**Background**

Survey and delivery crews need a radio-controlled multirotor with 10 inch propellers, flown through a live nose camera, to lift loads a common FPV craft can't. The operator flies it daily, mends it in its own workshop and pays for the repairs. It is a middle-priced product, at 500 a year.

**Goals**

- Carry 7 kg of battery pack and cargo together, with total thrust at least 1.5 times the loaded weight.
- Keep flying to a landing after any one motor or propeller fails.
- Bear full thrust at any one corner, as in a hard roll, within the material's allowable stress.
- Set the camera anywhere from level to 35 degrees up.
- Change a propeller in the field with one spanner, and a motor in the workshop with ordinary hand tools.
- Keep pack voltage away from the camera and receiver if a plug is put back in the wrong place.

**Constraints**

- At most 660 mm square over the turning propellers. With them off, it must go into a case 450 mm square inside.
- At most 2 kg without the pack.
- It must take the operator's six-cell packs (22.2 V, 25.2 V full), with XT90 plugs and 20 mm straps, and standard 19 mm cameras. Video is on 5.8 GHz with an SMA antenna; the radio link is on 915 MHz.
- Dry weather, outdoors. Take-off and landing are on a level, hard pad.
- The maker is a small assembler. It and its suppliers can mould, print, machine, bend, cast, cut sheet, coat and populate circuit boards, and it buys electronics and hardware from the trade.

---

**What 7 kg asks of the rotors**

I budget 1.61 kg for the craft, so it takes off at 8.61 kg and weighs 84 N. The thrust target is then 126 N. Each of four corners carries 21 N in a hover and far more in a roll.

Four single rotors are the lightest layout, but with one stopped the other three can't hold a loaded craft level. Eight rotors in a flat ring survive that. Yet 254 mm propellers that just touch need a 664 mm ring, which is 918 mm over the tips, and the limit is 660. So I put two rotors on each of four arms, one above and one below. The pair turn opposite ways, which cancels their torques, and if one stops its partner is meant to take over the 21 N. The price is that the lower rotor works in the upper one's wash.

The motors lie 239.5 mm from the centre, so neighbouring axes are 339 mm apart. The tips clear each other by 85 mm and the craft is 593 mm square over them. Using the whole 660 mm would lengthen the arms by 48 mm and raise their bending stress by a third.

**Drives without gears**

A 900 rpm/V motor on 22.2 V turns at 19,980 rpm unloaded, which suits this propeller directly. A gearbox would only add mass and wear. Torque is 0.0106 N m per amp: 0.42 N m at the rated 40 A and 0.64 at the 60 A peak. I estimate 84 A from the pack for the loaded hover, or 10.5 A a motor, and 22.5 A a motor at the 180 A limit. At part throttle the windings carry more than the pack gives. They stay inside 40 A above 26% throttle in the hover (10.5 / 40) and above 56% at the limit, which a thrust stand must confirm.

Winding is a specialist's work, so the stator is bought. Base, bell, flux ring and shaft are turned. Two 685 bearings, centred 16 mm apart, carry the shaft. It slides through their inner rings and is held by one M3 screw, so the workshop can lift out a rotor and renew its bearings. The shaft's collar takes thrust toward the base; the screw and its retainer take thrust away from it.

The propellers are glass-filled nylon. Their twisted blades suit injection moulding, which needs one mould for each hand and draft on the hub.

**Two motors on one arm tip**

Both motors have the same four-screw pattern, so bolted straight to one arm they would hide each other's screws. The upper motor is therefore screwed to the 7 mm arm and the lower one to a separate 3 mm tip plate. Both sets of heads, 1.65 mm high each, share counterbores 3.6 mm deep in the arm's underside. Four M3 bolts outside the bells join plate and arm. Undo them and the lower drive comes away, which bares the screws of both motors.

**The arm and its root**

Arms that fold would pack smaller, but fixed ones already measure 401 mm square without propellers, and a hinge adds play. Each arm is a flat piece, 24 mm wide at the root and 18 mm along the shank.

The root lies between the bottom plate and a clamping plate: a front clamp at the nose, a longer deck at the tail. Two M3 screws stand 54 and 75 mm from the centre. If the outer one took the whole moment of a 65 N thrust, it would pull 65 × 193.5 / 29 = 434 N, which is light work for a class 10.9 screw. In 3.2 mm holes, screws alone would let the motor swing about 1.7 mm to each side. Two 3 mm dowels, 15 mm apart, cut that to about 0.6 mm.

**Laminate, and what strength costs**

All flat frame pieces are routed from laminate. At 500 craft a year this needs no tooling, and changed outlines cost nothing. Most are phenolic, which is cheap, insulates and lets both radios through.

The arms and the tail deck are carbon fibre laminate, at a higher price. With both motors of an arm at peak, estimated at 65 N, the shank sees 65 × 150 / 147 mm³ = 66 MPa, and in phenolic I allow 50. At phenolic's 7 GPa the tip would also rise some 20 mm. A 24 mm phenolic shank would still leave 65 × 157.5 / 196 mm³ = 52 MPa at the clamp's edge, and I estimate 51 to 63 MPa in a phenolic tail deck as well. In carbon with fibres in four directions I allow 150 MPa, and at about 45 GPa the tip rises 20 × 7 / 45 = 3 mm. The stiffer deck draws load from the bottom plate; twice 63 would be 126 MPa, but its true share isn't worked out. Nor is the stress in the phenolic bottom plate and front clamp. The loaded hover gives only 21 MPa in the arms.

Carbon conducts. The speed controllers come within about 1 mm of the deck's edge and 2 mm of the arms' ends, and motor wires lie on the deck. So the routed edges are lacquered, and polyimide tape covers the carbon beside the boards and under the leads. The edges must also be rounded, which isn't in the model yet. Both radios need a range test.

**Boards between the arm roots**

Two four-channel speed controllers lie one above the other in the bay between the roots, on soft grommets. The upper board drives the upper motors and the lower board the lower ones, so the loss of either board leaves one rotor on each arm. If one board alone fed the flight controller, a break in that board's supply would bring the craft down. So both feed it, each through its own diode on the flight controller. Four rotors at twice their hover thrust draw about 84 × √2 = 119 A, and the plug allows only 90 A beyond ten seconds, so after that a loaded craft would sink. A higher current limit for landing must be worked out from the heating of plug and leads, then tested. The centre plate closes the bay and carries the flight controller, with its standard 30.5 mm pattern.

The top plate carries the pack on rubber pads, with slots for the 20 mm straps. Ten aluminium standoffs in three lengths hold it up; eight of them are screwed to it.

**Camera, radios and leads**

The camera hangs between two cheeks on M2 screws, which are both pivot and clamp. Its lens meets the bottom plate at 18 degrees down and the top plate at 42 up.

Three 16 AWG wires from each motor run in a PVC duct on the arm, above for one motor and below for the other. The 8 AWG battery leads fork into a 10 AWG pair for each speed controller and a thin pair for the video transmitter.

The flight controller takes a seven-way plug from each speed controller, a five-way from the transmitter, a four-way from the receiver and a three-way from the camera. A wider plug can't enter a narrower socket, but a narrower plug can enter a wider one, so no socket may carry pack voltage. The seven-way leads are therefore soldered to the speed controllers, and the flight controller's diodes keep an empty seven-way socket dead. The transmitter's thin pair is soldered at both ends, which leaves only picture and control for its plug.

There is no fuse, since a blown one would drop the craft. The XT90 plug isolates it.

**Building and mending**

1. Press nuts and dowels into the bottom plate.
2. Tape the carbon where boards and leads come near. Lower the bare arms over their dowels, then clamp them and screw on the landing posts.
3. Fit the motors, built on the bench, and the ducts.
4. Stack the speed controllers from above, and solder the motor wires and the transmitter's supply.
5. Add the centre plate, camera and top plate, and the propellers last.

A propeller needs only an 8 mm spanner, with the rotor held by hand. A motor needs hex keys, a small spanner and a soldering iron, since its wires end under the centre plate. For a lower motor the upper speed controller must be lifted too. An arm costs more time: top plate, centre plate and clamp must come off first.

**Check against the brief**

- **7 kg, thrust 1.5 times weight:** to be tested. The estimate is 140 N at 180 A, or 1.7 times, for ten seconds at a time.
- **One drive lost:** missed at the present current limit, by estimate. The partner must give 21 N, of about 32 N at its peak. The pack then gives about 84 × (6 + 2√2) / 8 = 93 A, over the plug's 90 A beyond ten seconds, so this too needs the higher landing limit, and then a test.
- **Full thrust at one corner:** met in the arm, at 66 MPa against 150, but not shown in the plates that hold it. Tail deck, bottom plate and front clamp must be worked out together. Any that exceeds 150 MPa in carbon or 50 in phenolic must be thicker, or change from phenolic to carbon.
- **Camera tilt:** met, 18 degrees down to 42 up.
- **Propeller and motor changes:** met, though a lower motor is slow work.
- **Misplaced plugs:** met. No socket carries pack voltage. The only plugs that do are the speed controllers' seven-way ones, and the camera's and receiver's sockets are too narrow for them.
- **660 mm over propellers:** met, 593 mm.
- **450 mm case:** met, 401 mm.
- **2 kg without pack:** met on the 1.61 kg budget. A sum of the pieces comes nearer 1.77 kg, still to be weighed.
- **Pack, straps, camera and radio interfaces:** met, with an XT90 plug, 21 mm slots for the 20 mm straps, 19 mm between the camera's spacers, an SMA socket for 5.8 GHz and a 915 MHz receiver.
- **Dry weather, level pad:** missed. The lower shafts clear the ground by 5.5 mm, less about 0.2 mm that the arms sag under their motors. A stone under a rotor will touch, and so will a shaft if the craft comes down on one leg with 2 degrees of tilt. The landing posts must be longer, by about 3 mm for each further degree, which loads their screws more. The windings are open to dust, which is to be tested.
- **Middle price:** not costed. Parts and labour at 500 a year must be added up before release.

The loaded hover's 84 A is also close to the plug's continuous 90 A, so long flights at full load need a temperature test.

**What comes next**

1. Measure the tilt in trial landings on overlong posts, away from people, to settle the posts' length.
2. Work out the load on the longer posts' screws, then bring these posts and the carbon's rounded edges into the model that follows, which doesn't have them yet.
3. Pull an arm up with 65 N. Cut each board's supply in turn with the propellers off, and try every plug in every socket with the pack unplugged.
4. Test the range of both radios, then all that is still to be tested above. Release waits for the longer posts, the rounded edges and the higher landing limit, for the sums still owed and for every test.

design.py (build123d, millimetres) builds the pieces and their assembly, and ends with product, the parts list, where each made piece names the folder of its shop programs. Its other words: bodies: what moves as one, the first standing still; joins: how the copies of a body hold; joints: a tree, each at 0 in the pose drawn; holds_by: the pair that keeps a setting, or hand, or load; stops: copies that meet at the end of a range; cables: drawn only; order: each copy with the way it comes from, and how far; show: about six seconds of the product at work; carries: the load of its use; yearly: how many are made in a year; spec: the ratings, loads, sizes and flows of such a product; drives: what moves each axis; tools: tool points with their payload; balances: it walks, flies, swims or balances; tolerances: datums, sizes and fits that matter, by piece. Part 1 of 2:

FILE: design.py
"""Coaxial eight-rotor 10 inch FPV multirotor. The nose points to -y; the craft's left side is +x."""
import math

from build123d import *


# ---------------------------------------------------------------- sizes
M2, M3, M5 = 2, 3, 5
M2_CLEAR, M3_CLEAR, M3_TAP_DRILL = 2.2, 3.2, 2.5
PRESS_NUT_HOLE, PRESS_NUT_H, THIN_NUT_H = 4.2, 1.5, 1.5
DRILL_POINT = 0.3  # length of a 118 degree point, in diameters
EDGE = 0.3  # lead-in chamfer
UP = (Align.CENTER, Align.CENTER, Align.MIN)

# Frame
LAMINATE, STRONG_LAMINATE = "phenolic laminate", "carbon fibre laminate"  # the strong one has fibres in four directions; its edges are lacquered, and taped near boards and leads
REACH = 479 / 2
ARM_T, DECK_T, THIN_T = 7, 3, 2
POST_D, POST_L, POST_THREAD, POST_DRILLED = 6, 50, 9, 11
POST_AF, POST_FLAT_L = 5, 5  # spanner flats, which the foot covers
FOOT_D, FOOT_H, FOOT_FLOOR, FOOT_BORE = 8, 10, 4, 5.8  # the lower shaft ends clear the ground by 5.5, too little for a landing with 2 degrees of tilt: the posts must still be made longer
SPACER_D, SPACER_H, PILOT_D, PILOT_H, PILOT_HOLE = 8, 5, 4.8, 1.5, 4.9  # its pilot stands in the plate under it
STANDOFF_D, STANDOFF_THREAD, NOSE_STANDOFF_L = 5, 7, 33
Z_BOTTOM = FOOT_FLOOR + POST_L + PRESS_NUT_H
Z_ARM = Z_BOTTOM + DECK_T
Z_CLAMP = Z_ARM + ARM_T
Z_DECK = Z_CLAMP + DECK_T
Z_CENTRE = Z_DECK + SPACER_H
Z_BAY = Z_CENTRE + THIN_T
Z_TOP = Z_ARM + NOSE_STANDOFF_L
Z_PAD = Z_TOP + THIN_T
TAIL_STANDOFF_L, MID_STANDOFF_L = Z_TOP - Z_DECK, Z_TOP - Z_BAY
ROOT_END, ROOT_INNER, ROOT_OUTER, LOBE_END = 46, 54, 75, 82  # along the arm, from the craft's centre
ROOT_HALF, ARM_HALF, TIP_HALF = 12, 9, 19.5
DOWEL_D, DOWEL_L, DOWEL_AT = 3, 12, (52, 7.5)  # two dowels key each arm's root
DOWEL_TIGHT, DOWEL_SLIP = DOWEL_D - 0.02, DOWEL_D + 0.05  # pressed into reamed holes of the bottom plate; the arm slides on
NOSE_POST, MID_POST, SIDE_POST, TAIL_POST = (15, -122), (19.3, 34), (25, 70), (15, 104)
EAR_BOLT, NECK_BOLT = (REACH + 18, 14.5), (REACH - 22.5, 9.5)
HEAD_POCKET_D, HEAD_POCKET_DEPTH = 6.5, 3.6  # takes the screw heads of both motors
SHAFT_RELIEF_D = 8
DUCT_W, DUCT_H, DUCT_WALL, DUCT_R, DUCT_FROM, DUCT_L = 11, 5.5, 1, 0.8, 100, 83
PAD_T, NOSE_PAD_Y, TAIL_PAD_Y, SIDE_PAD_Y = 2, -68, 50, -6
SLOT_W, CUT_R = 2.2, 1.1
CHEEK_X, TAB_Y, TAB_L, TAB_H, TAB_SLOT_L = 15, -103, 9.4, 1.5, 14
KEY_L, RELIEF_W, RELIEF_H, RELIEF_R = 12.4, 2.6, 1.6, 1.2  # the cheek's lower tab fills its slot; reliefs let its shoulders seat

# Motor: 3115 outrunner, 12 slots and 14 poles
MOTOR_PCD = 19  # four M3 on the standard 19 mm circle
BASE_D, BASE_FACE_D, BASE_CONE_H, BASE_H = 35, 28, 3.5, 5
SHOULDER_D, COLUMN_D, COLUMN_BORE, COLUMN_TOP = 15.4, 13.96, 9.4, 24.5
BASE_WINDOW_IN, BASE_WINDOW_OUT, BASE_SPOKE_W, LEAD_GAP_W, WINDOW_R = 9.5, 15.5, 6, 10, 1.6
BEARING_BORE, BEARING_D, BEARING_W, BEARING_RING_D, BEARING_Z = 5, 11, 5, 6.9, 3.5  # 685ZZ
BALL_D, BALL_PCD, BALL_PLAY = 1.6, 8, 0.02  # the balls are drawn as one ring
SEAT_D, JOURNAL_D = BEARING_D - 0.008, BEARING_BORE - 0.012  # the outer rings are a light press, M7; the shaft, f5, slides through the inner rings by hand
STATOR_D, STATOR_H, STATOR_BORE, STATOR_Z, SLOTS = 31, 15, 14, 9, 12
YOKE_D, TOOTH_W, SHOE_T, SLOT_MOUTH = 17.4, 2.2, 1, 1.8
COIL_W, COIL_IN, COIL_OUT, COIL_HEAD = 4.6, 9.2, 14.2, 2.2
SLEEVE_END, SLEEVE_W, SLEEVE_H, WIRE_Z = 28, 9, 3.4, 2.3
POLES, MAGNET_ARC, AIR_GAP, GLUE_GAP = 14, 21, 0.25, 0.03
BELL_D, RING_BORE, RING_Z, RING_H = 37.2, 34.4, 6.5, 19.5
BELL_Z = RING_Z + RING_H
BELL_BORE, BELL_CEILING, BELL_RIM_D, BELL_RIM_TOP, SPOKE_TOP, BELL_HUB_D, PROP_SEAT = 32.6, 27, 33, 29, 30.2, 14, 31
MAGNET_SEAT, COMB_H, COMB_TOOTH_W = STATOR_Z + STATOR_H, 1.5, 1.25  # the bell's spigot ends in a comb, whose teeth space the magnets
BELL_MOUTH, SPIGOT_D = MAGNET_SEAT - COMB_H, RING_BORE - 2 * GLUE_GAP
SPOKES, SPOKE_W, VENT_IN, VENT_OUT = 6, 1.8, 7.6, BELL_BORE / 2
COLLAR_D, SHAFT_PRESS_D, PROP_JOURNAL_D, THREAD_FROM, SHAFT_TIP = 6.8, 5.03, 4.97, 38, 50
SHAFT_TAPPED, SHAFT_DRILLED, TIP_CHAMFER = 6, 8, 0.6
RETAINER_T, END_PLAY = 0.8, 0.1  # the retainer seats on the shaft, so its screw can't load the balls
SHAFT_FOOT = BEARING_Z - END_PLAY
PROP_WASHER_D, PROP_WASHER_BORE, PROP_WASHER_T = 15, 5.1, 1.2
NUT_AF, NUT_FLANGE_D, NUT_FLANGE_T, NUT_HEX_H, NUT_H = 8, 11.8, 1.1, 4.9, 7.1  # DIN 6926 M5

# Propeller: 10 x 5 inch, three blades
BLADES, HUB_D, HUB_H, HUB_BORE, HUB_WAIST, DRAFT = 3, 16, 10, 5, 2.5, 0.7
CORE_D, CORE_DEPTH, CORE_PCD, CORES = 2.6, 7.5, 10.5, 6  # cored from below
LEAD_LAND, TRAIL_LAND, CAMBER = 0.8, 0.6, 0.04
CHORD_STEPS = ((0, 0), (0.12, 0.68), (0.35, 1), (0.65, 0.72), (1, 0))  # share of the chord, share of the thickness
BLADE = [  # radius, leading edge, trailing edge, height of the leading edge, drop to the trailing edge, thickness
    (5.5, 3.5, -3.5, 7, 3, 3.8), (12, 5.3, -5.3, 7.8, 4.2, 3.5), (20, 7, -7.6, 8.4, 6.2, 3.1), (30, 8.6, -10, 8.9, 8.3, 2.8),
    (42, 9.8, -11.4, 9.1, 9.2, 2.5), (55, 10.4, -11, 9.1, 7.9, 2.3), (70, 10.3, -9.4, 9, 5.9, 2), (85, 9.7, -7.6, 8.8, 4.2, 1.8),
    (100, 8.6, -5.8, 8.6, 2.9, 1.5), (112, 7.2, -4.4, 8.4, 2.1, 1.3), (120, 5.5, -3.6, 8.2, 1.5, 1.1), (124.5, 3.2, -3.2, 7.9, 1, 1), (127, 0, -3, 7.4, 0.5, 0.9)]
# Rotors: name, arm's bearing, upright (1) or inverted (-1), anticlockwise from above (1) or clockwise (-1), blade angle. Each pair counter-rotates, so its torques cancel
ROTORS = [("front right upper", 225, 1, 1, 31), ("rear right upper", 135, 1, -1, 23), ("rear left upper", 45, 1, 1, 38), ("front left upper", 315, 1, -1, 16),
          ("front right lower", 225, -1, -1, 35), ("rear right lower", 135, -1, 1, 25), ("rear left lower", 45, -1, -1, 26), ("front left lower", 315, -1, 1, 25)]
ARM_BEARINGS = [rotor[1] for rotor in ROTORS[:4]]

# Boards and their mounts
BOARD_T, GROMMET_HOLE, GROMMET_D, GROMMET_UNDER, GROMMET_OVER = 1.6, 4, 6, 1.6, 3.55
GROMMET_H = GROMMET_UNDER + BOARD_T + GROMMET_OVER
ESC_HALF_W, ESC_HALF_L, ESC_CORNER, ESC_SCREW, ESC_TAB_HALF, ESC_TAB_END = 43.5, 24, 5.5, (30, 19), 12.5, 34
PHASE_PAD_X, PHASE_PAD_YS, BATTERY_PAD, CAP_PAD_XS, CAP_PAD_Y = 29.5, (12, 7.2, 2.4), (6, 28.5), (7.5, 11.5), -21
PHASE_HOLE, BATTERY_HOLE, CAP_HOLE, MOSFET_H = 1.8, 4.6, 1.1, 1  # each battery hole takes one 10 AWG wire
Z_ESC_SEATS = (Z_ARM + THIN_NUT_H, Z_ARM + THIN_NUT_H + GROMMET_H)  # thin nuts make the screws of both stacks fast, so that the boards go on and come off from above
Z_ESCS = [z + GROMMET_UNDER for z in Z_ESC_SEATS]
INSULATOR_SIZE, INSULATOR_T, INSULATOR_Y = (32, 16), 0.5, 26.5
FC_SIDE, FC_PITCH, FC_R = 42, 30.5, 3  # standard 30.5 mm stack
Z_FC_SEAT = Z_BAY + THIN_NUT_H
Z_FC = Z_FC_SEAT + GROMMET_UNDER
FC_ESC_SOCKET_X, FC_REAR_SOCKET, FC_CAMERA_SOCKET = 5.6, (6.5, 17), (17, 0)
SIDE_SOCKET_Z, TOP_SOCKET_H = 1.5, 4.3  # JST SH
VTX_SIDE, VTX_H, VTX_PITCH, VTX_Y, VTX_FOOT_H, VTX_TAPPED = 29, 10, 20, 72, 2, 4  # standard 20 mm stack
RX_SIZE, RX_Y = (18, 11, 3.5), 94
CAP_D, CAP_L, CAP_X, CAP_Y, CAP_LEAD_PITCH = 10, 20, 7.5, -33, 5
Z_CAPS = (Z_DECK + CAP_D / 2, Z_DECK + 1.5 * CAP_D)  # a pair for each speed controller, on the front clamp

# Camera: standard 19 mm micro size
CAMERA_W, CAMERA_FRONT, CAMERA_BACK, CAMERA_TAPPED = 19, 4, 9, 4.5
LENS_D, LENS_REACH, LENS_L, LENS_THREAD_D = 17, 19, 8, 12
PIVOT_Y, PIVOT_Z, CAMERA_TILT = -105, Z_ARM + 14, 10
CAMERA_SPACER_D, CAMERA_SPACER_L = 7, CHEEK_X - THIN_T / 2 - CAMERA_W / 2

# Tail
SLEEVE_D, SLEEVE_BORE, HOLDER_H = 8.4, 5.3, TAIL_STANDOFF_L - 0.2
FORK_X, FORK_W, FORK_H, FORK_ROOT_H, FORK_NOSE = 22, 4, 5, 17, 9
DIPOLE_Y, DIPOLE_Z, DIPOLE_L, DIPOLE_D, DIPOLE_CAP_D, DIPOLE_CAP_L = 133, Z_DECK + 9, 145, 2, 3.2, 11
CLIP_MOUTH, CLIP_L, CLIP_PLAY, CLIP_RAMP = 1.3, 6, 0.3, 1.6
DIPOLE_HUB_L = 2 * (FORK_X - CLIP_PLAY) - FORK_W  # lies between the clips
SMA_Y, SMA_Z, SMA_RISE, SMA_WALL, SMA_WALL_H = 111, Z_DECK + 11, 20, 2.4, 12
SMA_D, SMA_PITCH, SMA_AF, SMA_NUT_H, SMA_L, SMA_PLUG_FROM, SMA_PLUG_L = 6.35, 0.706, 8, 1.8, 11, 4.5, 9  # SMA, 1/4-36
SMA_POCKET_AF, SMA_BOSS_W, SMA_BOSS_H = SMA_AF + 0.2, 15, 2.4  # the socket's hexagon lies in a pocket, so that the antenna can't turn it
COAX_D, ANTENNA_CAP_D, ANTENNA_CAP_H = 3.6, 13, 14
ANTENNA_WAY = [(3, 149, Z_TOP + 4), (6, 163, Z_TOP + 30), (6, 167, Z_TOP + 77)]
PLUG_W, PLUG_T, PLUG_L, PLUG_PITCH, PLUG_PIN_D, PLUG_MOUTH = 22, 11, 32, 11, 4.5, 11  # XT90
PLUG_COVER_L, PLUG_SEAM, PLUG_CUP, PLUG_COLLAR_D = 5, 0.4, 9, 6.6
PLUG_EDGE_R, PLUG_NOTCH, PIN_SLIT_W, PIN_SLIT_L = 2, (1, 0.5, 3), 0.6, 8
PLUG_AT, PLUG_WAY = (22, 162, Z_TOP + 23), (0.1, 0.84, 0.53)
PHASE_WIRE_D, WIRE_PITCH, BRANCH_WIRE_D, BATTERY_WIRE_D = 2.3, 2.6, 5, 6.3  # 16 and 10 AWG thin-wall, and 8 AWG silicone
SPLICE_W, SPLICE_H, SPLICE_L, SPLICE_Y = 7, 11.5, 16, 72  # each battery lead forks into a branch for each speed controller
SPLICE_X, Z_SPLICE = SIDE_POST[0] - (STANDOFF_D + SPLICE_W) / 2, Z_TOP - 8.5
TIE_W, TIE_T, TIE_HEAD, TIE_LOOP, TIE_R, TIE_SLANT = 2.5, 1, 3.5, 14.8, 2.4, 60  # the splices are tied to the side standoffs


# ---------------------------------------------------------------- outlines: lists of corners (x, y, radius)
def on_arm(along, across, *rest):
    """A place on the rear left arm, in the body's x and y."""
    return ((along - across) * math.sqrt(0.5), (along + across) * math.sqrt(0.5), *rest)


def flipped(corners, sx=1, sy=1):
    """Mirrored corners, still in the same sense of rotation."""
    return [(sx * x, sy * y, *rest) for x, y, *rest in corners][::sx * sy]


def whole(half):
    """The half at +x and its mirror image."""
    return half + flipped([c for c in half if c[0]], -1)


def four(x, y):
    return [(x, y), (-x, y), (-x, -y), (x, -y)]


def pair(x, y):
    return [(x, y), (-x, y)]


def slot(x, y, length):
    return [(x + dx, y + dy, CUT_R) for dx, dy in four(SLOT_W / 2, length / 2)]


def both_sides(windows):
    return [flipped(w, side) for w in windows for side in (1, -1)]


def diamond(x0, x1, y0, y1, rise):
    return [(x0, y0, CUT_R), (x1, y0 + rise, CUT_R), (x1, y1 + rise, CUT_R), (x0, y1, CUT_R)]


def roundings(corners):
    """For each corner: where its arc starts, its middle, where it ends, and the radius (negative for a right turn)."""
    arcs = []
    for before, (x, y, radius), after in zip(corners[-1:] + corners, corners, corners[1:] + corners[:1]):
        corner = Vector(x, y)
        back, ahead = (Vector(*before[:2]) - corner).normalized(), (Vector(*after[:2]) - corner).normalized()
        half = math.radians(back.get_angle(ahead)) / 2
        reach, sag = radius / math.tan(half), radius / math.sin(half) - radius
        arcs.append((corner + back * reach, corner + (back + ahead).normalized() * sag, corner + ahead * reach, math.copysign(radius, ahead.cross(back).Z)))
    return arcs


def outline(corners):
    """A sketch with rounded corners."""
    arcs = roundings(corners)
    with BuildSketch() as sketch:
        with BuildLine():
            for (start, middle, end, radius), following in zip(arcs, arcs[1:] + arcs[:1]):
                if radius:
                    ThreePointArc(start, middle, end)
                if (following[0] - end).length > 1e-6:
                    Line(end, following[0])
        make_face()
    return sketch.sketch


def turned(points):
    """A sketch for revolving about z, from (diameter, z) points."""
    with BuildSketch(Plane.XZ) as sketch:
        Polygon(*[(d / 2, z) for d, z in points], align=None)
    return sketch.sketch


ROOT_SCREWS = {along: four(*on_arm(along, 0)) for along in (ROOT_INNER, ROOT_OUTER)}
ESC_SCREWS, FC_SCREWS = four(*ESC_SCREW), four(FC_PITCH / 2, FC_PITCH / 2)
VTX_SCREWS = [(x, VTX_Y + y) for x, y in four(VTX_PITCH / 2, VTX_PITCH / 2)]
ARM_DOWELS = [(DOWEL_AT[0], side * DOWEL_AT[1]) for side in (1, -1)]
DOWELS = [p for dowel in ARM_DOWELS for p in four(*on_arm(*dowel))]
MOTOR_SCREWS = four(*on_arm(MOTOR_PCD / 2, 0))
TIP_BOLTS = [(x, side * y) for x, y in (EAR_BOLT, NECK_BOLT) for side in (1, -1)]

TIP_SIDE = [(REACH - 13, -TIP_HALF, 15), (REACH + 9, -TIP_HALF, 12), (REACH + 21, -24, 6), (REACH + 28, -13, 6)]
TIP = [*TIP_SIDE, (REACH + 17, 0, 9), *flipped(TIP_SIDE, 1, -1)]
SHANK = [(ROOT_END, -ROOT_HALF, 3), (79, -ROOT_HALF, 10), (88, -ARM_HALF, 10), (REACH - 41, -ARM_HALF, 40)]
ARM = [*SHANK, *TIP, *flipped(SHANK, 1, -1)]
TIP_PLATE = [(REACH - 29, -13.5, 3), *TIP, (REACH - 29, 13.5, 3)]

LOBE = [on_arm(ROOT_END, -11, 2), on_arm(LOBE_END, -11, 4), on_arm(LOBE_END, 11, 2), on_arm(68, 11, 6)]
CLAMP_EDGE = [(16, 28, 3), *LOBE]
FRONT_CLAMP = flipped(whole([(13, 37, 3), *CLAMP_EDGE, (24, 58, 10)]), 1, -1)
LEAD_NOTCH = (14, 50, 5)  # the lower speed controller's leads rise through it
TAIL_DECK = whole([LEAD_NOTCH, *CLAMP_EDGE, (30, 75, 6), (19.5, 86, 6), (19.5, 108.5, 4.5), (10, 108.5, 3), (6, 104, 3)])
BOTTOM_LOBE = [on_arm(54, -ROOT_HALF, 6), on_arm(LOBE_END - 1, -ROOT_HALF, 5), on_arm(LOBE_END - 1, ROOT_HALF, 5), on_arm(56, ROOT_HALF, 3)]
BOTTOM_PLATE = whole([(0, -129, 18), (10, -124.5, 3), (13, -126.3, 3), (19.3, -126.3, 4.2), (19.3, -76, 5), (24, -70, 5), (24, -48, 3),
                      *flipped(BOTTOM_LOBE, 1, -1), (52, 0, 120), *BOTTOM_LOBE, (24, 43, 6)])
BOTTOM_WINDOWS = both_sides([[(PHASE_PAD_X + 1.5 + dx, dy, 2) for dx, dy in four(5, 14.5)], slot(CHEEK_X, TAB_Y, TAB_SLOT_L),
                             diamond(4, 14, -17, -7, 4), diamond(4, 14, 7, 17, -4)])  # the lower motors' wires and cooling air pass here
CENTRE_END = [(41, 46, 6), (14, 46, 3), (13, 22, 3)]
CENTRE_PLATE = whole([*flipped(CENTRE_END, 1, -1), (52, 0, 170), *CENTRE_END])
CENTRE_WINDOWS = both_sides([[(27 + dx, dy, 2) for dx, dy in four(3.5, 13.5)]])
TOP_PLATE = whole([(6, -120.5, 3), (11.5, -126.2, 3), (19.2, -126.2, 4.2), (18.5, -82, 4), (30.5, -75, 3), (30.5, -66, 2), (29.3, -63, 2), (29.3, -48, 2),
                   (31, -45, 2), (31, 48, 2), (29.3, 51, 2), (29.3, 66, 2), (30.5, 73, 2), (17, 84, 6), (19.6, 108.2, 4), (11, 108.2, 3), (7.5, 96, 5)])
TOP_WINDOWS = [*both_sides([slot(CHEEK_X, TAB_Y, TAB_SLOT_L), slot(10.6, -109, TAB_SLOT_L), slot(19.3, -64, 21), slot(19.3, 56, 21),
                            diamond(2.5, 8.3, -75, -66, 6), diamond(3, 8.5, -45, -37, 4.5), diamond(3, 9, -16, -8, -5.5), diamond(3, 9, 11, 18, 5.5),
                            diamond(2.5, 8.3, 38, 46, 6)]),
               [(0, 54, CUT_R), (3.5, 60, CUT_R), (0, 65, CUT_R), (-3.5, 60, CUT_R)]]
END_PAD = [(8, -24.5, 1.5), (16.2, -18, 2), (16.2, 18, 2), (8, 24.5, 1.5), (5, 22, 1.5), (5, 14, 2), (9, 9, 2), (9, -9, 2), (5, -14, 2), (5, -22, 1.5)]
SIDE_PAD = [(21, -25, 1.5), (29, -19.5, 2), (29, 19.5, 2), (21, 25, 1.5), (20.3, 11, 1), (18.3, 9, 1), (18.3, -9, 1), (20.3, -11, 1)]
# The cheek lies in the body's y, and in z over the bottom plate
TAB_BACK, TAB_FRONT = TAB_Y + TAB_L / 2, TAB_Y - TAB_L / 2
KEY_SIDE = [(KEY_L / 2, -TAB_H, 0.3), (KEY_L / 2, RELIEF_H, RELIEF_R), (KEY_L / 2 + RELIEF_W, RELIEF_H, RELIEF_R), (KEY_L / 2 + RELIEF_W, 0, 0.3)]
KEY = flipped(KEY_SIDE, -1) + KEY_SIDE
CHEEK = [(-117, 0, 0.5), *[(TAB_Y + y, z, radius) for y, z, radius in KEY], (-76, 0, 0.5), (-76, 4, 2), (-86, 12, 4),
         (-87, 20, 6), (-80, NOSE_STANDOFF_L, 0.5), (TAB_BACK, NOSE_STANDOFF_L, CUT_R), (TAB_BACK, NOSE_STANDOFF_L + TAB_H, 0.3), (TAB_FRONT, NOSE_STANDOFF_L + TAB_H, 0.3),
         (TAB_FRONT, NOSE_STANDOFF_L, CUT_R), (-113, NOSE_STANDOFF_L, 0.5), (-113, 29, 2), (-104, 21.5, 1.5), (-110, 18, 3), (-110, 10, 3), (-117, 3, 2)]
CHEEK_WINDOWS = [[(-96, 18, CUT_R), (-86, 29.5, CUT_R), (-107, 29.5, CUT_R)], [(-110.5, 4, CUT_R), (-81.5, 4, CUT_R), (-95, 12, CUT_R)]]
ESC_END = [(ESC_HALF_W, ESC_HALF_L - ESC_CORNER, 3), (ESC_HALF_W - ESC_CORNER, ESC_HALF_L, 3)]
ESC = whole([*flipped(ESC_END, 1, -1), *ESC_END, (ESC_TAB_HALF, ESC_HALF_L, 1.5), (ESC_TAB_HALF, ESC_TAB_END, 2)])
INSULATOR = [(x / 2, y / 2, 2) for x, y in four(*INSULATOR_SIZE)]
FC = [(x, y, FC_R) for x, y in four(FC_SIDE / 2, FC_SIDE / 2)]

# Holes of the plates, by diameter
ARM_HOLES = {M3_CLEAR: [(ROOT_INNER, 0), (ROOT_OUTER, 0), *[(REACH + x, y) for x, y in MOTOR_SCREWS]], DOWEL_SLIP: ARM_DOWELS, PRESS_NUT_HOLE: TIP_BOLTS,
             SHAFT_RELIEF_D: [(REACH, 0)]}
TIP_PLATE_HOLES = {M3_CLEAR: [*TIP_BOLTS, *[(REACH + x, y) for x, y in MOTOR_SCREWS]], SHAFT_RELIEF_D: [(REACH, 0)]}
BOTTOM_HOLES = {M3_CLEAR: [*ESC_SCREWS, *pair(*NOSE_POST)], DOWEL_TIGHT: DOWELS, PRESS_NUT_HOLE: ROOT_SCREWS[ROOT_INNER] + ROOT_SCREWS[ROOT_OUTER]}
CLAMP_HOLES = {M3_CLEAR: [p for p in ROOT_SCREWS[ROOT_OUTER] + DOWELS if p[1] > 0], PILOT_HOLE: pair(*on_arm(ROOT_INNER, 0))}
FRONT_CLAMP_HOLES = {size: flipped(places, 1, -1) for size, places in CLAMP_HOLES.items()}
TAIL_DECK_HOLES = {**CLAMP_HOLES, M3_CLEAR: [*CLAMP_HOLES[M3_CLEAR], *pair(*SIDE_POST), *pair(*TAIL_POST)], M2_CLEAR: VTX_SCREWS}
CENTRE_HOLES = {M3_CLEAR: [*ROOT_SCREWS[ROOT_INNER], *ESC_SCREWS, *FC_SCREWS, *four(*MID_POST)]}
TOP_HOLES = {M3_CLEAR: [*pair(*NOSE_POST), *four(*MID_POST), *pair(*TAIL_POST)]}
CHEEK_HOLES = {M2_CLEAR: [(PIVOT_Y, PIVOT_Z - Z_ARM), (-97, 15), (-91, 16)]}
PHASE_PADS = [p for y in PHASE_PAD_YS for p in four(PHASE_PAD_X, y)]
CAP_PADS = [p for x in CAP_PAD_XS for p in pair(x, CAP_PAD_Y)]
ESC_HOLES = {GROMMET_HOLE: ESC_SCREWS, PHASE_HOLE: PHASE_PADS, BATTERY_HOLE: pair(*BATTERY_PAD), CAP_HOLE: CAP_PADS}


def plate(corners, thickness, holes, windows=()):
    """A flat piece: its outline, its windows and its through holes."""
    with BuildPart() as part:
        extrude(outline(corners), thickness, dir=(0, 0, 1))
        for window in windows:
            extrude(outline(window), thickness, dir=(0, 0, 1), mode=Mode.SUBTRACT)
        for diameter, places in holes.items():
            with Locations(*places):
                Hole(diameter / 2)
    return part.part


# ---------------------------------------------------------------- frame
def make_arm():
    with BuildPart() as part:
        add(plate(ARM, ARM_T, ARM_HOLES))
        with Locations(*[(REACH + x, y) for x, y in MOTOR_SCREWS]):
            Cylinder(HEAD_POCKET_D / 2, HEAD_POCKET_DEPTH, align=UP, mode=Mode.SUBTRACT)
    return part.part


def make_tip_plate():
    """Carries the inverted motor, whose screws the upright one would hide."""
    return plate(TIP_PLATE, DECK_T, TIP_PLATE_HOLES)


def make_bottom_plate():
    return plate(BOTTOM_PLATE, DECK_T, BOTTOM_HOLES, BOTTOM_WINDOWS)


def make_front_clamp():
    return plate(FRONT_CLAMP, DECK_T, FRONT_CLAMP_HOLES)


def make_tail_deck():
    return plate(TAIL_DECK, DECK_T, TAIL_DECK_HOLES)


def make_centre_plate():
    return plate(CENTRE_PLATE, THIN_T, CENTRE_HOLES, CENTRE_WINDOWS)


def make_top_plate():
    return plate(TOP_PLATE, THIN_T, TOP_HOLES, TOP_WINDOWS)


def make_camera_cheek():
    return plate(CHEEK, THIN_T, CHEEK_HOLES, CHEEK_WINDOWS)


def make_end_pad():
    """Both pads are cut from sheet with a fine anti-slip grain"""
    return plate(END_PAD, PAD_T, {})


def make_side_pad():
    return plate(SIDE_PAD, PAD_T, {})


def make_insulator():
    return plate(INSULATOR, INSULATOR_T, {})


def sleeve(diameter, bore, length, broken=(0, -1)):
    """A plain turned sleeve; broken: its lower (0) and upper (-1) outer edge."""
    with BuildPart() as part:
        Cylinder(diameter / 2, length, align=UP)
        if broken:
            chamfer([part.edges().filter_by(GeomType.CIRCLE).sort_by(Axis.Z)[end] for end in broken], EDGE)
        Hole(bore / 2)
    return part.part


def standoff(length):
    """Drilled through, and tapped M3 from both ends."""
    with BuildPart() as part:
        add(sleeve(STANDOFF_D, M3_TAP_DRILL, length))
        with Locations((0, 0, 0), (0, 0, length - STANDOFF_THREAD)):
            Cylinder(M3 / 2, STANDOFF_THREAD, align=UP, mode=Mode.SUBTRACT)
    return part.part


def make_nose_standoff():
    return standoff(NOSE_STANDOFF_L)


def make_mid_standoff():
    return standoff(MID_STANDOFF_L)


def make_tail_standoff():
    return standoff(TAIL_STANDOFF_L)


def make_spacer():
    with BuildPart() as part:
        Cylinder(SPACER_D / 2, SPACER_H, align=UP)
        with Locations((0, 0, -PILOT_H)):
            Cylinder(PILOT_D / 2, PILOT_H, align=UP)
        ends = part.edges().filter_by(GeomType.CIRCLE).sort_by(Axis.Z)
        chamfer([ends[0], ends[-1]], EDGE)
        Hole(M3_CLEAR / 2)
    return part.part


def make_camera_spacer():
    return sleeve(CAMERA_SPACER_D, M2_CLEAR, CAMERA_SPACER_L)


def tapped_hole(thread_depth, drilled_depth):
    """The section of a blind M3 hole that runs up from z = 0."""
    return [(0, drilled_depth + DRILL_POINT * M3_TAP_DRILL), (M3_TAP_DRILL, drilled_depth), (M3_TAP_DRILL, thread_depth), (M3, thread_depth), (M3, 0), (0, 0)]


def make_landing_post():
    with BuildPart() as part:
        Cylinder(POST_D / 2, POST_L, align=UP)
        chamfer(part.edges().filter_by(GeomType.CIRCLE), EDGE)
        revolve(turned([(d, POST_L - z) for d, z in tapped_hole(POST_THREAD, POST_DRILLED)]), Axis.Z, mode=Mode.SUBTRACT)
        with Locations(*pair((POST_AF + POST_D) / 2, 0)):
            Box(POST_D, POST_D, POST_FLAT_L, align=UP, mode=Mode.SUBTRACT)
    return part.part


def make_foot():
    with BuildPart() as part:
        Cylinder(FOOT_D / 2, FOOT_H, align=UP)
        fillet(part.edges().sort_by(Axis.Z)[0], 1)
        with Locations((0, 0, FOOT_H)):
            Hole(FOOT_BORE / 2, FOOT_H - FOOT_FLOOR)
    return part.part


def make_wire_duct():
    with BuildPart() as part:
        with BuildSketch(Plane.YZ):
            RectangleRounded(DUCT_W, DUCT_H, DUCT_R)
            Rectangle(DUCT_W - 2 * DUCT_WALL, DUCT_H - 2 * DUCT_WALL, mode=Mode.SUBTRACT)
        extrude(amount=DUCT_L)
    return part.part


SMA_PLANE = Plane((0, SMA_Y, SMA_Z), x_dir=(1, 0, 0), z_dir=(0, math.cos(math.radians(SMA_RISE)), math.sin(math.radians(SMA_RISE))))
HOLDER_AT = Pos(0, TAIL_POST[1], Z_DECK)


def make_antenna_holder():
    """Two sleeves for the tail standoffs, a fork with clips for the dipole, and a wall with a hexagon pocket for the SMA socket."""
    clip_y, clip_z = DIPOLE_Y - TAIL_POST[1], DIPOLE_Z - Z_DECK
    ramp = [(FORK_H, (DIPOLE_D + CLIP_PLAY / 2) / 2), (FORK_H - CLIP_RAMP, CLIP_MOUTH / 2)]
    wall = Plane(HOLDER_AT.inverse() * SMA_PLANE.location)
    with BuildPart() as part:
        with BuildSketch(Plane.XZ):
            with Locations((TAIL_POST[0], FORK_ROOT_H / 2 + 1)):
                Rectangle(FORK_W, FORK_ROOT_H)
        with BuildSketch(Plane.XZ.offset(FORK_NOSE - clip_y)):
            with Locations((FORK_X, clip_z)):
                Rectangle(FORK_W, FORK_H)
        loft()
        with Locations((FORK_X, clip_y - FORK_NOSE, clip_z)):
            Box(FORK_W, FORK_NOSE + FORK_H, FORK_H, align=(Align.CENTER, Align.MIN, Align.CENTER))
        fillet(part.edges().filter_by(Axis.X).group_by(Axis.Y)[-1], 0.8)
        with BuildSketch(Plane.YZ):
            with Locations((clip_y, clip_z)):
                Circle((DIPOLE_D + CLIP_PLAY) / 2)
                SlotOverall(2 * CLIP_L, CLIP_MOUTH)
                Polygon(*flipped(ramp, 1, -1), *ramp, align=None)
        extrude(amount=2 * FORK_X, mode=Mode.SUBTRACT)
        with Locations((TAIL_POST[0], 0)):
            Cylinder(SLEEVE_D / 2, HOLDER_H, align=UP)
        mirror(about=Plane.YZ)
        with BuildSketch(wall):
            RectangleRounded(2 * TAIL_POST[0] + FORK_W, SMA_WALL_H, 2)
            Circle((SMA_D + CLIP_PLAY) / 2, mode=Mode.SUBTRACT)
        extrude(amount=-SMA_WALL)
        with BuildSketch(wall.offset(-SMA_WALL)):
            RectangleRounded(SMA_BOSS_W, SMA_WALL_H, 2)
            RegularPolygon(SMA_POCKET_AF / 2, 6, major_radius=False, mode=Mode.SUBTRACT)
        extrude(amount=-SMA_BOSS_H)
        with Locations(*pair(TAIL_POST[0], 0)):
            Hole(SLEEVE_BORE / 2)
    return part.part


# ---------------------------------------------------------------- motor
BASE_PROFILE = [(SEAT_D + 2 * EDGE, 0), (BASE_FACE_D, 0), (BASE_D, BASE_CONE_H), (BASE_D, BASE_H), (SHOULDER_D, BASE_H), (SHOULDER_D, STATOR_Z), (COLUMN_D, STATOR_Z),
                (COLUMN_D, COLUMN_TOP - EDGE), (COLUMN_D - 2 * EDGE, COLUMN_TOP), (SEAT_D + 2 * EDGE, COLUMN_TOP), (SEAT_D, COLUMN_TOP - EDGE),
                (SEAT_D, COLUMN_TOP - BEARING_W), (COLUMN_BORE, COLUMN_TOP - BEARING_W), (COLUMN_BORE, BEARING_Z + BEARING_W), (SEAT_D, BEARING_Z + BEARING_W), (SEAT_D, EDGE)]
BELL_CROWN = [(BELL_HUB_D, PROP_SEAT), (BELL_HUB_D + 1.6, SPOKE_TOP), (BELL_RIM_D, BELL_RIM_TOP), (BELL_D - 1.6, BELL_RIM_TOP), (BELL_D, BELL_RIM_TOP - 0.8)]
BELL_PROFILE = [(BELL_BORE, BELL_MOUTH), (SPIGOT_D - 2 * EDGE, BELL_MOUTH), (SPIGOT_D, BELL_MOUTH + EDGE), (SPIGOT_D, BELL_Z), (BELL_D, BELL_Z),
                *BELL_CROWN[::-1], (M5, PROP_SEAT), (M5, BELL_CEILING), (BELL_BORE, BELL_CEILING)]


def sector(inner, outer, count, spoke):
    """The window between two of so many spokes, about +x; its outer side is an arc about the axis."""
    half = math.pi / count
    near, far = half - math.asin(spoke / 2 / inner), half - math.asin(spoke / 2 / outer)
    with BuildSketch() as sketch:
        with BuildLine():
            inside = CenterArc((0, 0), inner, -math.degrees(near), 2 * math.degrees(near))
            outside = CenterArc((0, 0), outer, -math.degrees(far), 2 * math.degrees(far))
            Line(inside @ 0, outside @ 0)
            Line(inside @ 1, outside @ 1)
        make_face()
        fillet(sketch.vertices(), WINDOW_R)
    return sketch.sketch


BASE_WINDOW, BELL_VENT = (BASE_WINDOW_IN, BASE_WINDOW_OUT, len(MOTOR_SCREWS), BASE_SPOKE_W), (VENT_IN, VENT_OUT, SPOKES, SPOKE_W)


def make_motor_base():
    with BuildPart() as part:
        revolve(turned(BASE_PROFILE), Axis.Z)
        with BuildSketch():
            with PolarLocations(0, len(MOTOR_SCREWS)):
                add(sector(*BASE_WINDOW))
            with Locations((-BASE_D / 2, 0)):  # the leads leave here
                Rectangle(BASE_D - 2 * BASE_WINDOW_OUT + 4, LEAD_GAP_W)
        extrude(amount=BASE_H, mode=Mode.SUBTRACT)
        with Locations(*MOTOR_SCREWS):
            Cylinder(M3 / 2, BASE_H, align=UP, mode=Mode.SUBTRACT)
    return part.part


def make_stator_core():
    with BuildPart() as part:
        with BuildSketch(Plane.XY.offset(STATOR_Z)):
            Circle(STATOR_D / 2)
            Circle(STATOR_D / 2 - SHOE_T, mode=Mode.SUBTRACT)
            with PolarLocations(STATOR_D / 2, SLOTS, 180 / SLOTS):
                Rectangle(4 * SHOE_T, SLOT_MOUTH, mode=Mode.SUBTRACT)
            with PolarLocations(0, SLOTS):
                Rectangle((STATOR_D - SHOE_T) / 2, TOOTH_W, align=(Align.MIN, Align.CENTER))
            Circle(YOKE_D / 2)
            Circle(STATOR_BORE / 2, mode=Mode.SUBTRACT)
        extrude(amount=STATOR_H)
    return part.part


def make_stator_winding():
    """Twelve coils and the ring of wires that joins them."""
    with BuildPart() as coil:
        with BuildSketch(Plane.YZ.offset(COIL_IN)):
            with Locations((0, STATOR_Z + STATOR_H / 2)):
                RectangleRounded(COIL_W, STATOR_H + 2 * COIL_HEAD, 2)
                Rectangle(TOOTH_W, STATOR_H, mode=Mode.SUBTRACT)
        extrude(amount=COIL_OUT - COIL_IN)
    with BuildPart() as part:
        with PolarLocations(0, SLOTS):
            add(coil.part)
        with BuildSketch(Plane.XY.offset(STATOR_Z - COIL_HEAD - 0.4)):
            Circle(COIL_IN + 3)
            Circle(COIL_IN + 1, mode=Mode.SUBTRACT)
        extrude(amount=1.2)
    return part.part


def make_lead_sleeve():
    """The three leads in their heat-shrink sleeve, from the winding out through the base."""
    with BuildPart() as part:
        with BuildSketch(Plane.YZ.offset(-SLEEVE_END)):
            with Locations((0, WIRE_Z)):
                SlotOverall(SLEEVE_W, SLEEVE_H)
        extrude(amount=SLEEVE_END - COIL_IN - 1.4)
        with Locations((-COIL_IN - 2.5, 0, WIRE_Z)):
            Box(2, SLEEVE_W - SLEEVE_H - 0.6, STATOR_Z - COIL_HEAD - 0.4 - WIRE_Z, align=UP)
    return part.part


def make_bearing_outer():
    """With its shields and its balls."""
    with BuildPart() as part:
        add(sleeve(BEARING_D, BEARING_RING_D + 0.3, BEARING_W))
        with Locations((0, 0, BEARING_W / 2)):
            Torus(BALL_PCD / 2, BALL_D / 2)
    return part.part


def make_bearing_inner():
    """The balls run in its raceway, and hold it both ways."""
    with BuildPart() as part:
        add(sleeve(BEARING_RING_D, BEARING_BORE, BEARING_W, broken=()))
        with Locations((0, 0, BEARING_W / 2)):
            Torus(BALL_PCD / 2, BALL_D / 2 + BALL_PLAY, mode=Mode.SUBTRACT)
    return part.part


def make_bell():
    """Once ring and magnets are bonded, the rotor is balanced to G6.3 with putty"""
    with BuildPart() as part:
        revolve(turned(BELL_PROFILE), Axis.Z)
        with BuildSketch(Plane.XY.offset(BELL_CEILING)):
            with PolarLocations(0, SPOKES):
                add(sector(*BELL_VENT))
        extrude(amount=PROP_SEAT - BELL_CEILING, mode=Mode.SUBTRACT)
        with BuildSketch(Plane.XY.offset(BELL_MOUTH)):
            Circle(BELL_D / 2)
            with PolarLocations(SPIGOT_D / 2, POLES, 180 / POLES):
                Rectangle(BELL_D - BELL_BORE, COMB_TOOTH_W, mode=Mode.SUBTRACT)
        extrude(amount=COMB_H, mode=Mode.SUBTRACT)
    return part.part


def make_flux_ring():
    return sleeve(BELL_D, RING_BORE, RING_H, broken=(0,))


def make_magnet():
    with BuildPart() as part:
        inner, outer = STATOR_D + 2 * AIR_GAP, SPIGOT_D
        revolve(turned([(inner, 0), (outer, 0), (outer, STATOR_H), (inner, STATOR_H)]), Axis.Z, MAGNET_ARC)
    return part.part


SHAFT_PROFILE = [(0, SHAFT_FOOT), (JOURNAL_D - 2 * EDGE, SHAFT_FOOT), (JOURNAL_D, SHAFT_FOOT + EDGE), (JOURNAL_D, COLUMN_TOP), (COLLAR_D, COLUMN_TOP),
                 (COLLAR_D, BELL_CEILING), (SHAFT_PRESS_D, BELL_CEILING), (SHAFT_PRESS_D, PROP_SEAT - EDGE), (PROP_JOURNAL_D, PROP_SEAT), (PROP_JOURNAL_D, THREAD_FROM),
                 (M5, THREAD_FROM), (M5, SHAFT_TIP - TIP_CHAMFER), (M5 - 2 * TIP_CHAMFER, SHAFT_TIP), (0, SHAFT_TIP)]


def make_motor_shaft():
    with BuildPart() as part:
        revolve(turned(SHAFT_PROFILE), Axis.Z)
        revolve(turned([(d, SHAFT_FOOT + z) for d, z in tapped_hole(SHAFT_TAPPED, SHAFT_DRILLED)]), Axis.Z, mode=Mode.SUBTRACT)
    return part.part


def make_shaft_retainer():
    return sleeve(COLLAR_D, M3_CLEAR, RETAINER_T, broken=())


def make_propeller_washer():
    return sleeve(PROP_WASHER_D, PROP_WASHER_BORE, PROP_WASHER_T, broken=(-1,))


def make_propeller_nut():
    with BuildPart() as part:
        with BuildSketch():
            RegularPolygon(NUT_AF / 2, 6, major_radius=False)
        extrude(amount=NUT_HEX_H)
        revolve(turned([(0, 0), (NUT_FLANGE_D, 0), (NUT_FLANGE_D, NUT_FLANGE_T), (NUT_AF - 0.2, 2 * NUT_FLANGE_T), (NUT_AF - 0.2, NUT_H - 0.7), (NUT_AF - 1.6, NUT_H), (0, NUT_H)]), Axis.Z)
        Hole(M5 / 2)
    return part.part


# ---------------------------------------------------------------- propellers
def camber_line(row):
    """The middle of a blade section, from the leading to the trailing edge."""
    radius, lead, trail, height, drop, _ = row
    return [Vector(radius, lead + (trail - lead) * s, height - drop * s + 4 * CAMBER * (lead - trail) * s * (1 - s)) for s, _ in CHORD_STEPS]


def chord_curve(points):
    return Edge.make_spline(points, parameters=[s for s, _ in CHORD_STEPS])


def blade_section(row):
    """An aerofoil with a short land at each edge, where the mould parts."""
    lands = [LEAD_LAND + (TRAIL_LAND - LEAD_LAND) * s for s, _ in CHORD_STEPS]
    halves = [Vector(0, 0, (land + (row[5] - land) * full) / 2) for land, (_, full) in zip(lands, CHORD_STEPS)]
    back, face = ([p + h * side for p, h in zip(camber_line(row), halves)] for side in (1, -1))
    return Face(Wire([chord_curve(back), Edge.make_line(back[-1], face[-1]), chord_curve(face), Edge.make_line(face[0], back[0])]))

def make_propeller_ccw():
    lean = 2 * math.tan(math.radians(DRAFT))
    with BuildPart() as blade:
        loft([blade_section(row) for row in BLADE])
    with BuildPart() as part:
        revolve(turned([(HUB_BORE, 0), (HUB_D - lean * HUB_WAIST, 0), (HUB_D, HUB_WAIST), (HUB_D - lean * (HUB_H - HUB_WAIST), HUB_H), (HUB_BORE, HUB_H)]), Axis.Z)
        with PolarLocations(0, BLADES):
            add(blade.part)
        with PolarLocations(CORE_PCD / 2, CORES, 180 / CORES):
            Cone(CORE_D / 2, (CORE_D - lean * CORE_DEPTH) / 2, CORE_DEPTH, align=UP, mode=Mode.SUBTRACT)
    return part.part


def make_propeller_cw():
    with BuildPart() as part:
        mirror(make_propeller_ccw(), Plane.XZ)
    return part.part


# ---------------------------------------------------------------- boards and bought units
def make_speed_controller():
    return plate(ESC, BOARD_T, ESC_HOLES)


def make_flight_controller():
    return plate(FC, BOARD_T, {GROMMET_HOLE: FC_SCREWS})


def make_grommet():
    with BuildPart() as part:
        neck = GROMMET_UNDER + BOARD_T
        revolve(turned([(M3, 0), (GROMMET_D, 0), (GROMMET_D, GROMMET_UNDER), (GROMMET_HOLE, GROMMET_UNDER), (GROMMET_HOLE, neck), (GROMMET_D, neck), (GROMMET_D, GROMMET_H), (M3, GROMMET_H)]), Axis.Z)
    return part.part


def make_capacitor():
    with BuildPart() as part:
        Cylinder(CAP_D / 2, CAP_L, align=UP)
        fillet(part.edges().filter_by(GeomType.CIRCLE), 0.8)
    return part.part


def make_video_transmitter():
    with BuildPart() as part:
        with BuildSketch(Plane.XY.offset(VTX_FOOT_H)):
            RectangleRounded(VTX_SIDE, VTX_SIDE, 2)
        extrude(amount=VTX_H - VTX_FOOT_H)
        with Locations((0, 2, VTX_H)), GridLocations(2.8, 0, 9, 1):  # cooling fins
            Box(1.6, VTX_SIDE - 4, 5, mode=Mode.SUBTRACT)
        with GridLocations(VTX_PITCH, VTX_PITCH, 2, 2):
            Cylinder(M2, VTX_FOOT_H, align=UP)
            Cylinder(M2 / 2, VTX_TAPPED, align=UP, mode=Mode.SUBTRACT)
    return part.part


def make_receiver():
    with BuildPart() as part:
        Box(*RX_SIZE, align=UP)
        fillet(part.edges().filter_by(Axis.X), 1)
    return part.part


def make_camera():
    """About its pivot; the lens looks along +z."""
    with BuildPart() as part:
        with BuildSketch(Plane.XY.offset(-CAMERA_BACK)):
            RectangleRounded(CAMERA_W, CAMERA_W, 2)
        extrude(amount=CAMERA_BACK + CAMERA_FRONT)
        neck = LENS_REACH - LENS_L
        revolve(turned([(0, CAMERA_FRONT), (15, CAMERA_FRONT), (15, neck - 3), (LENS_THREAD_D, neck - 3), (LENS_THREAD_D, neck), (LENS_D - 2, neck), (LENS_D, neck + 1),
                        (LENS_D, LENS_REACH), (LENS_D - 2, LENS_REACH), (LENS_D - 2, LENS_REACH - 0.6), (LENS_THREAD_D + 1, LENS_REACH - 0.6),
                        (LENS_THREAD_D, LENS_REACH - 1.5), (0, LENS_REACH - 1.5)]), Axis.Z)
        with Locations(*[Plane((side * CAMERA_W / 2, 0, 0), z_dir=(side, 0, 0)) for side in (1, -1)]):
            Hole(M2 / 2, CAMERA_TAPPED)
    return part.part


def make_camera_lens():
    with BuildPart() as part:
        with BuildSketch(Plane.XZ):
            with BuildLine():
                rim = Polyline((0, LENS_REACH), (0, LENS_REACH - 1.5), (LENS_THREAD_D / 2 - 1, LENS_REACH - 1.5))
                TangentArc(rim @ 0, rim @ 1, tangent=(1, 0))
            make_face()
        revolve(axis=Axis.Z)
    return part.part


def make_sma_socket():
    """Bulkhead socket of the transmitter's pigtail; z = 0 is the outer face of the wall."""
    with BuildPart() as part:
        with BuildSketch(Plane.XY.offset(-SMA_WALL)):
            RegularPolygon(SMA_AF / 2, 6, major_radius=False)
        extrude(amount=-SMA_NUT_H)
        with Locations((0, 0, -SMA_WALL)):
            Cylinder(SMA_D / 2, SMA_L, align=UP)
        with Locations((0, 0, -SMA_L + 2)):
            Cylinder(COAX_D / 2, SMA_L - 2 - SMA_WALL, align=UP)
    return part.part


def sma_hexagon(height, depth):
    with BuildPart() as part:
        with BuildSketch():
            RegularPolygon(SMA_AF / 2, 6, major_radius=False)
        extrude(amount=height)
        Cylinder(SMA_D / 2, depth, align=UP, mode=Mode.SUBTRACT)
    return part.part


def make_sma_nut():
    return sma_hexagon(SMA_NUT_H, SMA_NUT_H)


def make_antenna_plug():
    return sma_hexagon(SMA_PLUG_L, SMA_L - SMA_WALL - SMA_PLUG_FROM)


def make_video_antenna():
    """Semi-rigid coaxial stem, bent up by hand, and its cap; about the foot of its plug."""
    plug = SMA_PLANE.offset(SMA_PLUG_FROM)
    way = [Vector(0, 0, SMA_PLUG_L), *[plug.to_local_coords(Vector(p)) for p in ANTENNA_WAY]]
    last = (way[-1] - way[-2]).normalized()
    with BuildPart() as part:
        with BuildLine():
            Spline(*way, tangents=[(0, 0, 1), last])
        with BuildSketch(Plane.XY.offset(SMA_PLUG_L)):
            Circle(COAX_D / 2)
        sweep()
        with BuildPart(Plane(way[-1] - last * 4, z_dir=last)) as cap:
            Cone(COAX_D / 2 + 0.4, COAX_D, 4, align=UP)
            with Locations((0, 0, 4)):
                Cylinder(ANTENNA_CAP_D / 2, ANTENNA_CAP_H, align=UP)
            fillet([e for e in cap.edges().filter_by(GeomType.CIRCLE) if e.radius > COAX_D + 1], 2)
    return part.part


def make_dipole():
    with BuildPart() as part:
        with BuildSketch():
            Rectangle(DIPOLE_L, DIPOLE_D / 2, align=(Align.CENTER, Align.MIN))
            Rectangle(DIPOLE_HUB_L, DIPOLE_CAP_D / 2, align=(Align.CENTER, Align.MIN))
            with Locations(*pair((DIPOLE_L - DIPOLE_CAP_L) / 2, 0)):
                Rectangle(DIPOLE_CAP_L, DIPOLE_CAP_D / 2, align=(Align.CENTER, Align.MIN))
        revolve(axis=Axis.X)
    return part.part


def make_battery_plug():
    """XT90 housing with its lead cover; the two bevels key it. The mouth looks along +z."""
    half_w, half_t = PLUG_W / 2, PLUG_T / 2
    side = lambda wall: [(half_w - wall, half_t - wall, PLUG_EDGE_R - wall), (3 - half_w + wall / 2, half_t - wall, PLUG_EDGE_R - wall), (wall - half_w, half_t - 3 - wall / 2, PLUG_EDGE_R - wall)]
    keyed = lambda wall: side(wall) + flipped(side(wall), 1, -1)
    with BuildPart() as part:
        extrude(outline(keyed(0)), PLUG_L, dir=(0, 0, 1))
        chamfer(part.faces().sort_by(Axis.Z)[0].edges(), 0.6)
        extrude(Pos(0, 0, PLUG_L - PLUG_MOUTH) * outline(keyed(1)), PLUG_MOUTH, dir=(0, 0, 1), mode=Mode.SUBTRACT)
        with BuildSketch(Plane.XY.offset(PLUG_COVER_L)):
            Rectangle(PLUG_W, PLUG_T)
            add(outline(keyed(PLUG_SEAM)), mode=Mode.SUBTRACT)
        extrude(amount=PLUG_SEAM, mode=Mode.SUBTRACT)
        with Locations((0, 0, PLUG_L - PLUG_NOTCH[2])), GridLocations(PLUG_PITCH, PLUG_T - PLUG_NOTCH[1], 2, 2):
            Box(*PLUG_NOTCH, align=UP, mode=Mode.SUBTRACT)
        with Locations(*pair(PLUG_PITCH / 2, 0)):
            Cylinder(PLUG_COLLAR_D / 2, PLUG_CUP + PLUG_COVER_L, align=UP, mode=Mode.SUBTRACT)
            Hole(PLUG_PIN_D / 2)
    return part.part


def make_plug_pin():
    """Solder cup and slit pin."""
    with BuildPart() as part:
        Cylinder(PLUG_COLLAR_D / 2, PLUG_CUP, align=UP)
        Cylinder(PLUG_PIN_D / 2, PLUG_L - PLUG_COVER_L - 1, align=UP)
        fillet(part.edges().sort_by(Axis.Z)[-1], 1)
        with Locations((0, 0, PLUG_L - PLUG_COVER_L - 1 - PIN_SLIT_L)):
            Box(PIN_SLIT_W, PLUG_COLLAR_D, PIN_SLIT_L, align=UP, mode=Mode.SUBTRACT)
    return part.part


def make_lead_splice():
    """A copper barrel in its heat-shrink sleeve: the battery lead at +y, two branches at -y."""
    with BuildPart() as part:
        with BuildSketch(Plane.XZ):
            SlotOverall(SPLICE_H, SPLICE_W, rotation=90)
        extrude(amount=SPLICE_L / 2, both=True)
        chamfer(part.faces().sort_by(Axis.Y)[-1].edges(), EDGE)
    return part.part


def make_cable_tie():
    """Drawn aslant round the crossing of an upright standoff at the origin and a level splice at -x."""
    slant, span = Plane(Pos(-SPLICE_W / 2, 0, 0) * Rot(TIE_SLANT, 0, 0)), STANDOFF_D + SPLICE_W
    with BuildPart() as part:
        with BuildSketch(slant):
            RectangleRounded(span + 2 * TIE_T, TIE_LOOP + 2 * TIE_T, TIE_R + TIE_T)
            RectangleRounded(span, TIE_LOOP, TIE_R, mode=Mode.SUBTRACT)
        extrude(amount=TIE_W / 2, both=True)
        with Locations(slant.location * Pos(0, -(TIE_LOOP + TIE_T + TIE_HEAD) / 2 - 0.3)):
            Box(TIE_HEAD, TIE_HEAD, TIE_HEAD)
    return part.part


# ---------------------------------------------------------------- screws and nuts
def socket_screw(size, length, head_d, head_h, key, dome):
    with BuildPart() as part:
        with BuildSketch(Plane.XZ):
            with BuildLine():
                Polyline((key * 0.65, head_h), (0, head_h), (0, -length), (size * 0.38, -length), (size / 2, size * 0.12 - length), (size / 2, 0), (head_d / 2, 0), (head_d / 2, head_h - dome))
                RadiusArc((head_d / 2, head_h - dome), (key * 0.65, head_h), -head_d * (0.55 if dome > 1 else 1))
            make_face()
        revolve(axis=Axis.Z)
        with BuildSketch(Plane.XY.offset(head_h)):
            RegularPolygon(key / 2, 6, major_radius=False)
        extrude(amount=-0.6 * head_h, mode=Mode.SUBTRACT)
    return part.part


def make_button_screw(length):
    """ISO 7380 M3"""
    return socket_screw(M3, length, 5.7, 1.65, 2, 1.4)


def make_cap_screw(length):
    """ISO 4762 M2"""
    return socket_screw(M2, length, 3.8, 2, 1.5, 0.1)


def make_thin_nut(height=THIN_NUT_H):
    """ISO 4035 M3"""
    with BuildPart() as part:
        with BuildSketch():
            RegularPolygon(2.75, 6, major_radius=False)
        extrude(amount=height)
        Hole(M3 / 2)
    return part.part


def make_lock_nut():
    """ISO 10511 M3"""
    with BuildPart() as part:
        add(make_thin_nut(2.4))
        with Locations((0, 0, 2.4)):
            Cone(2.6, 2.2, 1.6, align=UP)
        Hole(M3 / 2)
    return part.part


def make_press_nut():
    with BuildPart() as part:
        revolve(turned([(M3, -0.9), (PRESS_NUT_HOLE, -0.9), (PRESS_NUT_HOLE, 0), (6.3, 0), (6.3, PRESS_NUT_H), (M3, PRESS_NUT_H)]), Axis.Z)
    return part.part


def make_dowel():
    """ISO 2338"""
    with BuildPart() as part:
        Cylinder(DOWEL_D / 2, DOWEL_L, align=UP)
        chamfer(part.edges().filter_by(GeomType.CIRCLE), EDGE)
    return part.part


# ---------------------------------------------------------------- places
OVER = Rot(180, 0, 0)
ARMS = [Rot(0, 0, bearing) for bearing in ARM_BEARINGS]
MOTORS = [Rot(0, 0, bearing) * (Pos(REACH, 0, Z_CLAMP) if way > 0 else Pos(REACH, 0, Z_BOTTOM) * OVER) for _, bearing, way, _, _ in ROTORS]
BELLS = [motor * Rot(0, 0, way * (angle - bearing)) for motor, (_, bearing, way, _, angle) in zip(MOTORS, ROTORS)]
# The cambered side of every propeller faces up, so the inverted motors hold theirs by the top of the hub
PROPELLERS = [bell * (Pos(0, 0, PROP_SEAT) if rotor[2] > 0 else Pos(0, 0, PROP_SEAT + HUB_H) * OVER) for bell, rotor in zip(BELLS, ROTORS)]
BEARING_ZS = (BEARING_Z, COLUMN_TOP - BEARING_W)
CAMERA_AT = Pos(0, PIVOT_Y, PIVOT_Z) * Rot(90 - CAMERA_TILT, 0, 0)
PLUG_PLANE = Plane(PLUG_AT, x_dir=Vector(PLUG_WAY).cross(Vector(0, 0, 1)), z_dir=PLUG_WAY)


def at(places, z, turn=Location()):
    return [Pos(x, y, z) * turn for x, y in places]


if __name__ == "__main__":
    arm, tip_plate, duct, cheek = make_arm(), make_tip_plate(), make_wire_duct(), make_camera_cheek()
    post, foot, spacer, camera_spacer = make_landing_post(), make_foot(), make_spacer(), make_camera_spacer()
    nose_standoff, mid_standoff, tail_standoff = make_nose_standoff(), make_mid_standoff(), make_tail_standoff()
    end_pad, side_pad, esc, grommet, capacitor, pin = make_end_pad(), make_side_pad(), make_speed_controller(), make_grommet(), make_capacitor(), make_plug_pin()
    base, core, winding, leads, outer, inner = make_motor_base(), make_stator_core(), make_stator_winding(), make_lead_sleeve(), make_bearing_outer(), make_bearing_inner()
    bell, ring, magnet, shaft, retainer = make_bell(), make_flux_ring(), make_magnet(), make_motor_shaft(), make_shaft_retainer()
    ccw, cw, washer, nut = make_propeller_ccw(), make_propeller_cw(), make_propeller_washer(), make_propeller_nut()
    m3 = {length: make_button_screw(length) for length in (5, 6, 8, 12, 16, 22, 25)}
    m2 = {length: make_cap_screw(length) for length in (6, 10)}
    thin_nut, lock_nut, press_nut, tie = make_thin_nut(), make_lock_nut(), make_press_nut(), make_cable_tie()
    dowel, insulator, splice = make_dowel(), make_insulator(), make_lead_splice()
    assembly = Compound(children=[
        Pos(0, 0, Z_BOTTOM) * make_bottom_plate(),  # Bottom plate-1
        Pos(0, 0, Z_CLAMP) * make_front_clamp(),  # Front clamp-1
        Pos(0, 0, Z_CLAMP) * make_tail_deck(),  # Tail deck-1
        Pos(0, 0, Z_CENTRE) * make_centre_plate(),  # Centre plate-1
        Pos(0, 0, Z_TOP) * make_top_plate(),  # Top plate-1
        *[a * Pos(0, 0, Z_ARM) * arm for a in ARMS],  # Arm
        *[a * Pos(0, 0, Z_BOTTOM) * tip_plate for a in ARMS],  # Tip plate
        *[a * Pos(DUCT_FROM, 0, z) * duct for z in (Z_CLAMP + DUCT_H / 2, Z_ARM - DUCT_H / 2) for a in ARMS],  # Wire duct
        *[a * p * press_nut for a in ARMS for p in at(TIP_BOLTS, Z_CLAMP)],  # Tip nut
        *[a * p * m3[12] for a in ARMS for p in at(TIP_BOLTS, Z_BOTTOM, OVER)],  # Tip bolt
        *[a * Pos(along, 0, Z_BOTTOM) * OVER * press_nut for along in (ROOT_INNER, ROOT_OUTER) for a in ARMS],  # Root nut
        *[a * p * dowel for a in ARMS for p in at(ARM_DOWELS, Z_BOTTOM)],  # Root dowel
        *[a * Pos(ROOT_INNER, 0, Z_DECK) * spacer for a in ARMS],  # Spacer
        *[a * Pos(ROOT_INNER, 0, Z_BAY) * m3[22] for a in ARMS],  # Root screw
